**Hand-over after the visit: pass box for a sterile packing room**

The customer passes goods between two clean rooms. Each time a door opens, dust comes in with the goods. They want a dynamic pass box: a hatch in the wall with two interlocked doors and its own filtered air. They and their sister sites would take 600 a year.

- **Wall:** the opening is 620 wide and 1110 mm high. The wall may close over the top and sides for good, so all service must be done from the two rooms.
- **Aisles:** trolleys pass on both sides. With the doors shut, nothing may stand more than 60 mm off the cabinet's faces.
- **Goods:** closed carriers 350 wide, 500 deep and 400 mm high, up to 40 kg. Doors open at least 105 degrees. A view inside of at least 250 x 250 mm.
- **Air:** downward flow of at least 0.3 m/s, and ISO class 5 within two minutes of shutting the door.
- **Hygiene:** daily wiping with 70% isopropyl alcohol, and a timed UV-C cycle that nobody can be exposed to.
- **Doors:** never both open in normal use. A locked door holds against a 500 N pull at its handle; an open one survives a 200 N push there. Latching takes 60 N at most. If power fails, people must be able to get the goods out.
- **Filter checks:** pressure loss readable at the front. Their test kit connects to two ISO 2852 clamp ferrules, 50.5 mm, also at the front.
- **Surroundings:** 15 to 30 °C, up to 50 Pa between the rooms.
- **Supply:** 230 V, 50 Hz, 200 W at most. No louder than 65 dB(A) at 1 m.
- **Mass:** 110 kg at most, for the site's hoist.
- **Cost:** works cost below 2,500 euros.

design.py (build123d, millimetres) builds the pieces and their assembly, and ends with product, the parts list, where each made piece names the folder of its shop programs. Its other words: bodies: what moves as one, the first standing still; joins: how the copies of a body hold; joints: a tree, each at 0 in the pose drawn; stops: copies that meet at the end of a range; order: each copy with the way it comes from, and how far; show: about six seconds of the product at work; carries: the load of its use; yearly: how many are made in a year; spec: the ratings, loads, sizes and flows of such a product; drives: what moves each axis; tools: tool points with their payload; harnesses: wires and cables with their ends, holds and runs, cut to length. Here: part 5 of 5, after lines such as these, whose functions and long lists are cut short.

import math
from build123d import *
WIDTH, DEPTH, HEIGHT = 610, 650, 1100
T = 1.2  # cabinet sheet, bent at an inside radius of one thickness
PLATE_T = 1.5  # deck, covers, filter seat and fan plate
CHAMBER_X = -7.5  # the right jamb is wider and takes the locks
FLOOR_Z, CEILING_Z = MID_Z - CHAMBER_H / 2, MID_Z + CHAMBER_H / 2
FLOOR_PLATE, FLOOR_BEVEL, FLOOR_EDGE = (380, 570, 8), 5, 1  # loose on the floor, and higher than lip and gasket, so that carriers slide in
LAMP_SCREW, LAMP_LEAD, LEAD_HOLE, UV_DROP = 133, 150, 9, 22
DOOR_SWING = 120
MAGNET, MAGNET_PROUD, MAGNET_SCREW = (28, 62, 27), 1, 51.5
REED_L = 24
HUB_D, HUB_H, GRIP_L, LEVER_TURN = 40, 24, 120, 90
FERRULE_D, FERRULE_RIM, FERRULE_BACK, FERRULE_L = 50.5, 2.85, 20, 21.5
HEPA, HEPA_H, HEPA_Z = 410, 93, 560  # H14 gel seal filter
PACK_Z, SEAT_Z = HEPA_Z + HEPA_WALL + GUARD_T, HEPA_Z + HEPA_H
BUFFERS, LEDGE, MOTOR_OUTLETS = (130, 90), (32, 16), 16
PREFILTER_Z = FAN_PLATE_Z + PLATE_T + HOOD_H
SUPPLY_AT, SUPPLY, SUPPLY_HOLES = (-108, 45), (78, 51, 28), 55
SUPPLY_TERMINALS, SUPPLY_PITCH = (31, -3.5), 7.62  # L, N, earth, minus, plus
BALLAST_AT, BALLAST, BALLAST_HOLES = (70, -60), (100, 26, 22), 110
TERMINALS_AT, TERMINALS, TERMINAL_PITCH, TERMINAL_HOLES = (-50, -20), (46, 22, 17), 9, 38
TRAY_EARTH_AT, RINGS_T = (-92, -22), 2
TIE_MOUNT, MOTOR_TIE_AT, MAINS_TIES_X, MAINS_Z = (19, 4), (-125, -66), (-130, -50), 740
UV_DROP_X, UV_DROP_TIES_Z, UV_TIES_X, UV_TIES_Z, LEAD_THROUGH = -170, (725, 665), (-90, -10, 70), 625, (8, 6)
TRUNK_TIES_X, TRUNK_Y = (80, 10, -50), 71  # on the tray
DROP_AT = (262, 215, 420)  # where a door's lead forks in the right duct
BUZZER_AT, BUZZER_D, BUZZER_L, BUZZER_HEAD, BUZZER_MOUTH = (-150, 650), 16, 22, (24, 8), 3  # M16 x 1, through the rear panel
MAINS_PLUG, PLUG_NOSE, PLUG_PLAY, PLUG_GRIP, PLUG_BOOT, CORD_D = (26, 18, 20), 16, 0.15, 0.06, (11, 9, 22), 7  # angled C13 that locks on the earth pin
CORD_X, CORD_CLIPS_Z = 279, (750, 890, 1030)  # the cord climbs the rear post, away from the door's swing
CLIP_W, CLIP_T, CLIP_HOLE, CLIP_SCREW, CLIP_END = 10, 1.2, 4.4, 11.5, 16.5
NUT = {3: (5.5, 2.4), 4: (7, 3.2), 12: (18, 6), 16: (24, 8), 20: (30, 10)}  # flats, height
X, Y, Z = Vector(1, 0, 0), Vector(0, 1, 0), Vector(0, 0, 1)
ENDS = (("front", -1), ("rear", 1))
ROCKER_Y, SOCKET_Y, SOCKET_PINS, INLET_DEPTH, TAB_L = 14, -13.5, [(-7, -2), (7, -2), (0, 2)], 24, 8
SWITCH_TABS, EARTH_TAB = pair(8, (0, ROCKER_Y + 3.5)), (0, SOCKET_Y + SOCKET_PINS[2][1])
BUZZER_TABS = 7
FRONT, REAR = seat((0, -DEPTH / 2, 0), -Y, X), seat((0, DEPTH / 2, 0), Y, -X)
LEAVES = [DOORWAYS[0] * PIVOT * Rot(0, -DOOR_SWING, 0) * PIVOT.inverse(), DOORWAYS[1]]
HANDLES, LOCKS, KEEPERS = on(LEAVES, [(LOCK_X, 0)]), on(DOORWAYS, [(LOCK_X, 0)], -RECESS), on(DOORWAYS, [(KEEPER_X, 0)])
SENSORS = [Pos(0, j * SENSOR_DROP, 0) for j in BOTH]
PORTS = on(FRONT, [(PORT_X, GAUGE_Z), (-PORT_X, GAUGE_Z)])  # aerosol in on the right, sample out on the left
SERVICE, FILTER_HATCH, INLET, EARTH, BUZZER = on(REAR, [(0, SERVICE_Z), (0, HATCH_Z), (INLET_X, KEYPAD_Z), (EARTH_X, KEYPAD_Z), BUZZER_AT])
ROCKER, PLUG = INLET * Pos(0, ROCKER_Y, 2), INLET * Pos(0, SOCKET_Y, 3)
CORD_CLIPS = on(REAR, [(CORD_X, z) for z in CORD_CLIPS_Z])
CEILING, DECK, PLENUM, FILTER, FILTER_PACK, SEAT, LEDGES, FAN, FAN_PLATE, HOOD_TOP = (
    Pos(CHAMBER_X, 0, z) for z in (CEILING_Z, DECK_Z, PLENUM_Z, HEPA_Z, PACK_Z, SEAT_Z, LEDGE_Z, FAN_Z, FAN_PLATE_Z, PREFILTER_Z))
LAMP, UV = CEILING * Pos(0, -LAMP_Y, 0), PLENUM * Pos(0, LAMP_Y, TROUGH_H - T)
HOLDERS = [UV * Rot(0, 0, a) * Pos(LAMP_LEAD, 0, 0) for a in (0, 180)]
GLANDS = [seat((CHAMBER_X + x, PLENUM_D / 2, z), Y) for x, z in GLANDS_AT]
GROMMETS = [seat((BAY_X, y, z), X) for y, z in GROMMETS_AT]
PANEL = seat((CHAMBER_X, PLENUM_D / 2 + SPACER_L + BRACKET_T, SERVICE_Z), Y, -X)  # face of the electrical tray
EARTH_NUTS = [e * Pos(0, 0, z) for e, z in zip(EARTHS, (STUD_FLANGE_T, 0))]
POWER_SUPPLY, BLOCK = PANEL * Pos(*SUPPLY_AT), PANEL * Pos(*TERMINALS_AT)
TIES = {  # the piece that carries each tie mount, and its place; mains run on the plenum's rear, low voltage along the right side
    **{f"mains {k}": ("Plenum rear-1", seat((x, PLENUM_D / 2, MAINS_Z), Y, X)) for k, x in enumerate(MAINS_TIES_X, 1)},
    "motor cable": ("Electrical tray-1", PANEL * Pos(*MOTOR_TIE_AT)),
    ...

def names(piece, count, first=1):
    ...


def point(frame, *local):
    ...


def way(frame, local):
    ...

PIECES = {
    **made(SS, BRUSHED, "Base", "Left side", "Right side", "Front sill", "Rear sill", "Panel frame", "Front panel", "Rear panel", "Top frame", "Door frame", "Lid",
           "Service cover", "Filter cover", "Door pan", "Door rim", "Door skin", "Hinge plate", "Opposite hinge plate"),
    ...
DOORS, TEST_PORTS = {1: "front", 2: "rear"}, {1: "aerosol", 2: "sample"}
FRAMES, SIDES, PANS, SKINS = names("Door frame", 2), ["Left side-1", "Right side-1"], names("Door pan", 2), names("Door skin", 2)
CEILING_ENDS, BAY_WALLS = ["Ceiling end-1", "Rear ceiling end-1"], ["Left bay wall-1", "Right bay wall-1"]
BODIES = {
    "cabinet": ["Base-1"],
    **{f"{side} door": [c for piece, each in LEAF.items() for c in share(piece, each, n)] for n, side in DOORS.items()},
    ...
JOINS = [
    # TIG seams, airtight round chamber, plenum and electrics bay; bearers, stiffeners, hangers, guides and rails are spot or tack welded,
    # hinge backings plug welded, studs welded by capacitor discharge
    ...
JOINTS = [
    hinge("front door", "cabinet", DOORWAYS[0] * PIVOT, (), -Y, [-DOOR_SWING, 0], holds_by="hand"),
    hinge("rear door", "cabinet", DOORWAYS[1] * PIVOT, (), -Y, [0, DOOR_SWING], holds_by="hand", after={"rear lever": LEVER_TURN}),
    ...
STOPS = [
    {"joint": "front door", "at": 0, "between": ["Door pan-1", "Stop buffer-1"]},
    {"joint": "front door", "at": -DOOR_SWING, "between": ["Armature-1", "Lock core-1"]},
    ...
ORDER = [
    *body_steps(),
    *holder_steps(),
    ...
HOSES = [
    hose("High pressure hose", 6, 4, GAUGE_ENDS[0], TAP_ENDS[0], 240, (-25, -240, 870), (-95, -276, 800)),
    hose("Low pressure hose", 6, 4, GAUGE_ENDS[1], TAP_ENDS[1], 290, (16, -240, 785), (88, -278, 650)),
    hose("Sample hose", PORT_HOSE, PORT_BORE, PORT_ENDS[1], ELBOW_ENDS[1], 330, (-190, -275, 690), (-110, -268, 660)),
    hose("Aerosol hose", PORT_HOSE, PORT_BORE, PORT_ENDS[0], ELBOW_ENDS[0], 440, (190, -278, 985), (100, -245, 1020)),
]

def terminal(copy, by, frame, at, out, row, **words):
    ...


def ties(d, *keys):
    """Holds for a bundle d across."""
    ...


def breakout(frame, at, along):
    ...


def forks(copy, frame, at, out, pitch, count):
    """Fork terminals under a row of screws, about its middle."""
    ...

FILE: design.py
def block_row(side):
    """Poles 1 to 3: switched live, neutral, live."""
    return forks("Terminal block-1", BLOCK, (0, side * TERMINALS[1] / 4, 9), side * Y, TERMINAL_PITCH * X, 3)


TAB_ENDS = {pin: point(INLET, *at, -INLET_DEPTH - TAB_L) for pin, at in zip("LN", SWITCH_TABS)}
LIVE, NEUTRAL, EARTH_WIRE = (f"0.75 mm2 {colour}" for colour in ("brown", "blue", "green-yellow"))
MOTOR_TIE, UV_BALLAST = TIES["motor cable"][1], PANEL * Pos(*BALLAST_AT)


def supply_row(first, count):
    """Of the power supply's five poles, count from the first given."""
    x, y = SUPPLY_TERMINALS
    return forks("Power supply-1", POWER_SUPPLY, (x, y + SUPPLY_PITCH * (first - 3 + (count - 1) / 2), 15), X, SUPPLY_PITCH * Y, count)


def ballast_leads(end):
    return terminal("UV ballast-1", "lead", UV_BALLAST, (end * BALLAST[0] / 2, 0, BALLAST[2] - 6), end * X, Y, pitch=4)


def controller(reference):
    return {"board": "Controller board-1", "ref": reference}


def motor_lead(i):
    return terminal("Blower motor-1", "lead", FAN, (i * MOTOR_OUTLETS / 2, 0, -6), -Z, X)


def motor_holds(n, d):
    return {**ties(d, f"bridge {n}", f"wall {n}"), "gland": {"by": f"Motor gland-{n}", **breakout(GLANDS[n - 1], (0, 0, 7), Z)}}


def motor_run(n, i, last):
    """From the motor under a ledge to the gland."""
    return ["motor", 150, point(FAN, i * 40, 0, -34), f"bridge {n}", 180, point(FAN, i * 195, 45, -65), f"wall {n}", last, "gland"]


# it goes on from the cabinet's top to an outlet over the wall opening
MAINS_CORD = {
    "name": "Mains cord", "after": "Mains plug-1",
    "ends": {
        "plug": terminal("Mains inlet-1", "C13", PLUG, (MAINS_PLUG[0] / 2 + PLUG_BOOT[2], 0, MAINS_PLUG[2] / 2), X, Y, drawn="Mains plug-1"),
        "supply": {"by": "open", "at": point(REAR, CORD_X, HEIGHT, CLIP_T + CORD_D / 2), "out": [0, 0, -1]},
    },
    "holds": {f"clip {n}": {"by": f"Cord clip-{n}", **breakout(place, (0, 0, CLIP_T + CORD_D / 2), Y)} for n, place in enumerate(CORD_CLIPS, 1)},
    "runs": [["plug", 90, "clip 1", 141, "clip 2", 141, "clip 3", 70, "supply"]],
    "cables": [{"kind": "3x1 cable", "d": CORD_D, "from": "plug", "to": "supply",
                "cores": [["L", "1", "1", "brown", 1.3], ["N", "2", "2", "blue", 1.3], ["PE", "3", "3", "green-yellow", 0]]}],
}
# a lead of its own, with more slack than live and neutral, so that it lets go last
EARTH_LEAD = {
    "name": "Earth lead", "after": "Earth nut-1",
    "ends": {
        "inlet": terminal("Mains inlet-1", "spade 4.8", INLET, (*EARTH_TAB, -INLET_DEPTH - TAB_L), -Z, X),
        "cabinet": terminal("Cabinet earth stud-1", "ring M4", EARTH_NUTS[0], (0, 0, NUT[4][1]), Y, Z),
    },
    "runs": [["inlet", 140, "cabinet"]],
    "wires": [["PE", "inlet.1", "cabinet.1", EARTH_WIRE]],
}
MAINS = {
    "name": "Mains and blower", "after": "Tray nut-1",
    "ends": {
        "inlet": terminal("Mains inlet-1", "spade 4.8", INLET, (0, ROCKER_Y, -INLET_DEPTH - TAB_L), -Z, X, pins=TAB_ENDS),
        "cabinet": terminal("Cabinet earth stud-1", "ring M4", EARTH_NUTS[0], (0, 0, NUT[4][1] + RINGS_T / 2), -Y, Z),
        "tray": terminal("Tray earth stud-1", "ring M4", EARTH_NUTS[1], (0, 0, NUT[4][1]), -Y, Z),
        "block": block_row(-1),
        "strip": {"by": "strip", **breakout(MOTOR_TIE, (20, 0, TIE_MOUNT[1] + 3), X)},
        "motor": motor_lead(1),
    },
    "holds": {**ties(5, "mains 1", "mains 2"), **ties(6, "motor cable"), **motor_holds(1, 6), "y": breakout(BLOCK, (0, -46, 14), X)},
    "runs": [
        ["inlet", 95, "mains 1", 81, "mains 2", 120, point(BLOCK, 35, -68, 24), "y", 32, "block"], ["cabinet", 110, "mains 1"], ["y", 65, "tray"], ["strip", 60, "y"],
        [*motor_run(1, 1, 150), 125, point(MOTOR_TIE, -52, 14, 42), "motor cable", 20, "strip"],
    ],
    "wires": [
        ["L", "inlet.L", "block.3", LIVE, 1.3], ["N", "inlet.N", "block.2", NEUTRAL, 1.3],
        ["PE", "cabinet.1", "tray.1", EARTH_WIRE],
        ["L_FAN", "strip.1", "block.1", "0.5 mm2 black", 1.1], ["N", "strip.2", "block.2", "0.5 mm2 blue", 1.1], ["PE", "strip.3", "tray.1", "0.5 mm2 green-yellow"],
    ],
    "cables": [{"kind": "3x0.5 cable", "d": 6, "from": "motor", "to": "strip",
                "cores": [["L_FAN", "1", "1", "black", 1.1], ["N", "2", "2", "blue", 1.1], ["PE", "3", "3", "green-yellow", 0]]}],
}
SPEED_CABLE = {
    "name": "Blower speed", "after": "Tray nut-1",
    "ends": {"motor": motor_lead(-1), "controller": controller("J8")},
    "holds": motor_holds(2, 5),
    "runs": [[*motor_run(2, -1, 205), 90, "controller"]],
    "cables": [{"kind": "2x0.34 cable", "d": 5, "from": "motor", "to": "controller", "cores": [["SPEED", "1", "1", "yellow", 0.001], ["GND", "2", "2", "blue", 0.001]]}],
}
TRAY_WIRES = {
    "name": "Tray", "after": "Tray nut-1",
    "ends": {
        "block": block_row(1), "supply": supply_row(1, 3), "relays": controller("J2"), "ballast": ballast_leads(-1),
        "tray": terminal("Tray earth stud-1", "ring M4", EARTH_NUTS[1], (0, 0, NUT[4][1] + RINGS_T / 2), Y, Z),
    },
    "holds": {"y": breakout(BLOCK, (0, 38, 20), Y), "y2": breakout(BLOCK, (38, 16, 20), Y)},
    "runs": [["block", 26, "y", 28, "supply"], ["tray", 60, "y"], ["y", 46, "y2", 25, "relays"], ["y2", 75, "ballast"]],
    "wires": [
        ["L", "block.3", "supply.1", LIVE, 0.2], ["N", "block.2", "supply.2", NEUTRAL, 0.2], ["PE", "tray.1", "supply.3", EARTH_WIRE],
        ["L", "block.3", "relays.2", LIVE, 1.2], ["L_FAN", "relays.1", "block.1", "0.75 mm2 black", 1.1],
        ["L_UV", "relays.3", "ballast.1", "0.5 mm2 brown", 0.1], ["N", "block.2", "ballast.2", "0.5 mm2 blue", 0.1],
    ],
}
LOW_SUPPLY = {
    "name": "12 V supply", "after": "Tray nut-1",
    "ends": {"supply": supply_row(4, 2), "controller": controller("J1")},
    "runs": [{"via": ["supply", 85, "controller"], "cover": "sleeve"}],
    "wires": [["VIN", "supply.2", "controller.1", "0.75 mm2 red", 1], ["GND", "supply.1", "controller.2", "0.75 mm2 black", 1]],
}
UV_LEADS = {
    "name": "UV lamp", "after": "Tray nut-1",
    "ends": {"ballast": ballast_leads(1), **{f"holder {n}": terminal(f"Lamp holder-{n}", "spring", place, (0, 0, LEAD_THROUGH[1]), Z, Y, pitch=3.5) for n, place in enumerate(HOLDERS, 1)}},
    "holds": {**ties(6, "UV drop 1", "UV drop 2"), **ties(5, "UV 1", "UV 2", "UV 3")},
    "runs": [["ballast", 120, "UV drop 1", 61, "UV drop 2", 105, "UV 1", 81, "UV 2", 81, "UV 3", 100, "holder 1"], ["UV drop 2", 90, "holder 2"]],
    "wires": [[f"L_CATHODE{n}{'AB'[pin - 1]}", f"ballast.{2 * n - 2 + pin}", f"holder {n}.{pin}", f"0.5 mm2 {colour} 600 V", 0.15]
              for n, colour in ((1, "grey"), (2, "white")) for pin in (1, 2)],
}


def door_ends(n, side):
    return {
        f"{side} lock": terminal(f"Lock magnet-{n}", "JST XH 4", LOCKS[n - 1], (0, 0, MAGNET_PROUD - MAGNET[2]), -Z, X),
        f"{side} reed": terminal(f"Reed switch-{n}", "JST PH 2", LOCKS[n - 1] * SENSORS[n - 1], (0, 0, -REED_L), -Z, X),
        f"{side} keypad": {"board": f"Keypad board-{n}", "ref": "J1"},
    }


def covered(cover, *via):
    return {"via": list(via), "cover": cover}


def door_runs(side, last_hold):
    """A drop hangs free in the duct, with slack to draw lock and reed switch out into the doorway and unplug them."""
    return [covered("sleeve", last_hold, 290, f"{side} drop"), covered("sleeve", f"{side} drop", 190, f"{side} lock"), covered("sleeve", f"{side} drop", 270, f"{side} reed")]


def door_wires(side):
    net = side.upper()
    door = (("+12V", "lock.1", "AWG22 red", 0.2), (f"{net}_LOW", "lock.2", "AWG22 black", 0.2), (f"{net}_REED", "lock.3", "AWG24 grey", 0.01),
            (f"{net}_BOND", "lock.4", "AWG24 violet", 0.01), (f"{net}_FEED", "reed.1", "AWG24 white", 0.01), (f"{net}_REED", "reed.2", "AWG24 white", 0.01))
    line = (("+5V", "red"), ("BUS_A", "yellow"), ("BUS_B", "green"), ("GND", "black"))
    return [
        *[[name, f"{side} door.{k}", f"{side} {end}", wire, amps] for k, (name, end, wire, amps) in enumerate(door, 1)],
        *[[name, f"{side} line.{k}", f"{side} keypad.{k}", f"AWG24 {colour}", 0.06] for k, (name, colour) in enumerate(line, 1)],
    ]


LOOM = {
    "name": "Cabinet loom", "after": "Tray nut-1",
    "ends": {
        **{key: controller(f"J{k}") for k, key in enumerate(("front door", "rear door", "front line", "rear line"), 3)},
        **door_ends(1, "front"), **door_ends(2, "rear"),
        "buzzer": terminal("Buzzer-1", "spade 2.8", BUZZER, (0, 0, -BUZZER_L - TAB_L), -Z, X, pitch=BUZZER_TABS),
        "light": terminal("Chamber light-1", "spring", LAMP, (LAMP_LEAD, 0, LEAD_THROUGH[1]), Z, Y, pitch=3.5),
    },
    "holds": {
        "lines": breakout(TIES["trunk 1"][1], (25, 0, 10), X), "loads": breakout(TIES["trunk 2"][1], (30, 0, 10), X),
        **ties(5.6, "trunk 1"), **ties(9, "trunk 2", "trunk 3"), "corner": breakout(GROMMETS[0], (0, 0, -40), Z),
        **{f"grommet {n}": {"by": f"Bay grommet-{n}", **breakout(place, (0, 0, PLATE_T / 2), Z)} for n, place in enumerate(GROMMETS, 1)},
        **ties(7, *(key for key in TIES if key.startswith(("bay", "cross", "riser")))), **ties(5, "rear panel", "keypad loop"),
        **{f"{side} drop": breakout(Pos(DROP_AT[0], j * DROP_AT[1], DROP_AT[2]), (0, 0, 0), Z) for side, j in ENDS},
    },
    "runs": [
        ["rear line", 44, "lines", 26, "trunk 1", 42, "loads", 31, "trunk 2"], ["front line", 38, "lines"], ["rear door", 48, "loads"], ["front door", 40, "loads"],
        covered("braid", "trunk 2", 61, "trunk 3", 130, point(PANEL, SUPPLY_AT[0], TRUNK_Y + 6, 10), "corner"),
        covered("sleeve", "corner", 105, "bay 1", 91, "bay 2"), covered("sleeve", "bay 2", 145, "grommet 2"), ["bay 2", 145, "buzzer"],
        covered("sleeve", "bay 2", 125, "rear panel"), ["rear panel", 130, "rear keypad"],
        covered("sleeve", "corner", 42, "grommet 1", 190, "cross 1", 111, "cross 2", 111, "cross 3", 111, "cross 4", 125, "riser 1", 121, "riser 2", 121, "riser 3"),
        covered("sleeve", "riser 2", 160, "keypad loop", 300, "front keypad"), covered("sleeve", "riser 3", 230, "light"),
        *door_runs("front", "riser 3"), *door_runs("rear", "grommet 2"),
    ],
    "wires": [
        *door_wires("front"), ["+12V", "front door.7", "light.1", "AWG22 red", 0.33], ["LIGHT_LOW", "front door.8", "light.2", "AWG22 black", 0.33],
        *door_wires("rear"), ["GND>SIDE", "rear line.5", "rear keypad.5", "AWG24 violet"],
        ["+12V", "rear line.6", "buzzer.1", "AWG24 orange", 0.02], ["BUZZER_LOW", "rear line.7", "buzzer.2", "AWG24 grey", 0.02],
    ],
}

# Supplies and loads
#   230 V 50 Hz 1.3 A: clipped cord, 3 x 1 mm2 > mains inlet (2 A slow fuse, two-pole rocker) > terminal block > power supply and controller; earth to both studs, supply and motor
#     blower 135 W 1.1 A: fan relay, 3 x 0.5 mm2 through a gland; its speed is set on the keypad and sent as 10 V PWM through a second gland
#     UV tube 8 W: two UV relays in series and ballast, 4 x 0.5 mm2 to the holders; unless both doors are shut and held,
#       the controller drops one relay, and the door contacts alone drop the other
#   12 V 1 of 2.1 A: power supply > controller; 0 V is earthed through one of the controller's screws
#     lock magnets 0.2 A each: low-side switches, 2 x AWG22 down the right duct
#     reed switch and bond sensor of each door in series: 5 V through 470 ohms, 4 x AWG24 beside them
#     chamber light 0.33 A: low-side switch, 2 x AWG22
#     buzzer 0.02 A: low-side switch, 2 x AWG24 beside the rear keypad's line
#     keypads 0.06 A each: 5 V from the controller's converter and an RS-485 line, AWG24
product = {
    "name": "Dynamic stainless pass box",
    "yearly": 600,
    # it stands on its base; in use it is also caulked into a wall opening
    "pieces": PIECES,
    "bodies": BODIES,
    "joins": JOINS,
    "joints": JOINTS,
    "stops": STOPS,
    "drives": [{"joint": "impeller", "by": ["Blower motor-1", "Blower rotor-1"], "rated": 0.3, "peak": 0.45, "speed": 2650 * 6, "brake": False}],
    "tools": [{"on": "Floor plate-1", "at": [CHAMBER_X, 0, FLOOR_Z + FLOOR_PLATE[2]], "payload_kg": 50}],
    "carries": [{"on": ["Liner-1"], "newtons": 500}],
    "harnesses": [MAINS_CORD, EARTH_LEAD, MAINS, SPEED_CABLE, TRAY_WIRES, LOW_SUPPLY, UV_LEADS, LOOM, *HOSES],
    "order": ORDER,
    "show": [
        {"move": {"front door": -DOOR_SWING}, "seconds": 1.3},
        {"move": {"front lever": -LEVER_TURN}, "seconds": 0.5},
        {"light": True, "seconds": 0.3},
        {"move": {"impeller": 1440, "pointer": 35}, "seconds": 1.2, "steady": True},
        {"move": {"rear lever": LEVER_TURN}, "seconds": 0.4},
        {"move": {"rear door": DOOR_SWING}, "seconds": 1},
        {"move": {"rear door": 0}, "seconds": 0.8},
        {"move": {"rear lever": 0, "front lever": 0, "pointer": 0}, "seconds": 0.4},
        {"move": {"front door": 0}, "seconds": 1.1},
    ],
    "spec": {
        "grams": 90000,
        "volts": 230,
        "watts": 160,
        "rpm": 2650,
        "flows": [
            {"of": "air", "bar": 0.005, "in": [CHAMBER_X, 0, PREFILTER_Z - 10], "out": [CHAMBER_X, 0, SEAT_Z + 10], "bore": 40},
            {"of": "air", "bar": 0.001, "in": [CHAMBER_X, 0, HEPA_Z - 5], "out": [CHAMBER_X, 0, PREFILTER_Z + 40], "open": {"front door": -DOOR_SWING}, "bore": 4},
        ],
        "loads": [  # a pull on the locked door, and a hand that leans the open door on its stops
            {"on": "Lock magnet-2", "newtons": 800, "way": [0, 1, 0], "at": point(LOCKS[1])},
            {"on": "Latch block-1", "newtons": 250, "way": way(LEAVES[0], Z), "at": point(HANDLES[0], 0, 0, -T)},
        ],
        "range_c": [15, 30],
        "wetted": ["Liner-1", "Floor plate-1", "Diffuser-1", *CEILING_ENDS, "Lamp trough-1", *SKINS, *names("Door gasket", 2), "Window pane-2", "Window pane-4",
                   "Pane sealant-2", "Pane sealant-4", "Chamber light-1", "UV tube-1", *names("Lamp holder", 2)],
        "meets": ["isopropyl alcohol 70%", "UV-C"],
        "mates": [[f"Ferrule-{n}", "ISO 2852 clamp ferrule 50.5", point(PORTS[n - 1], 0, 0, FERRULE_L), [0, -1, 0]] for n in TEST_PORTS],
    },
}
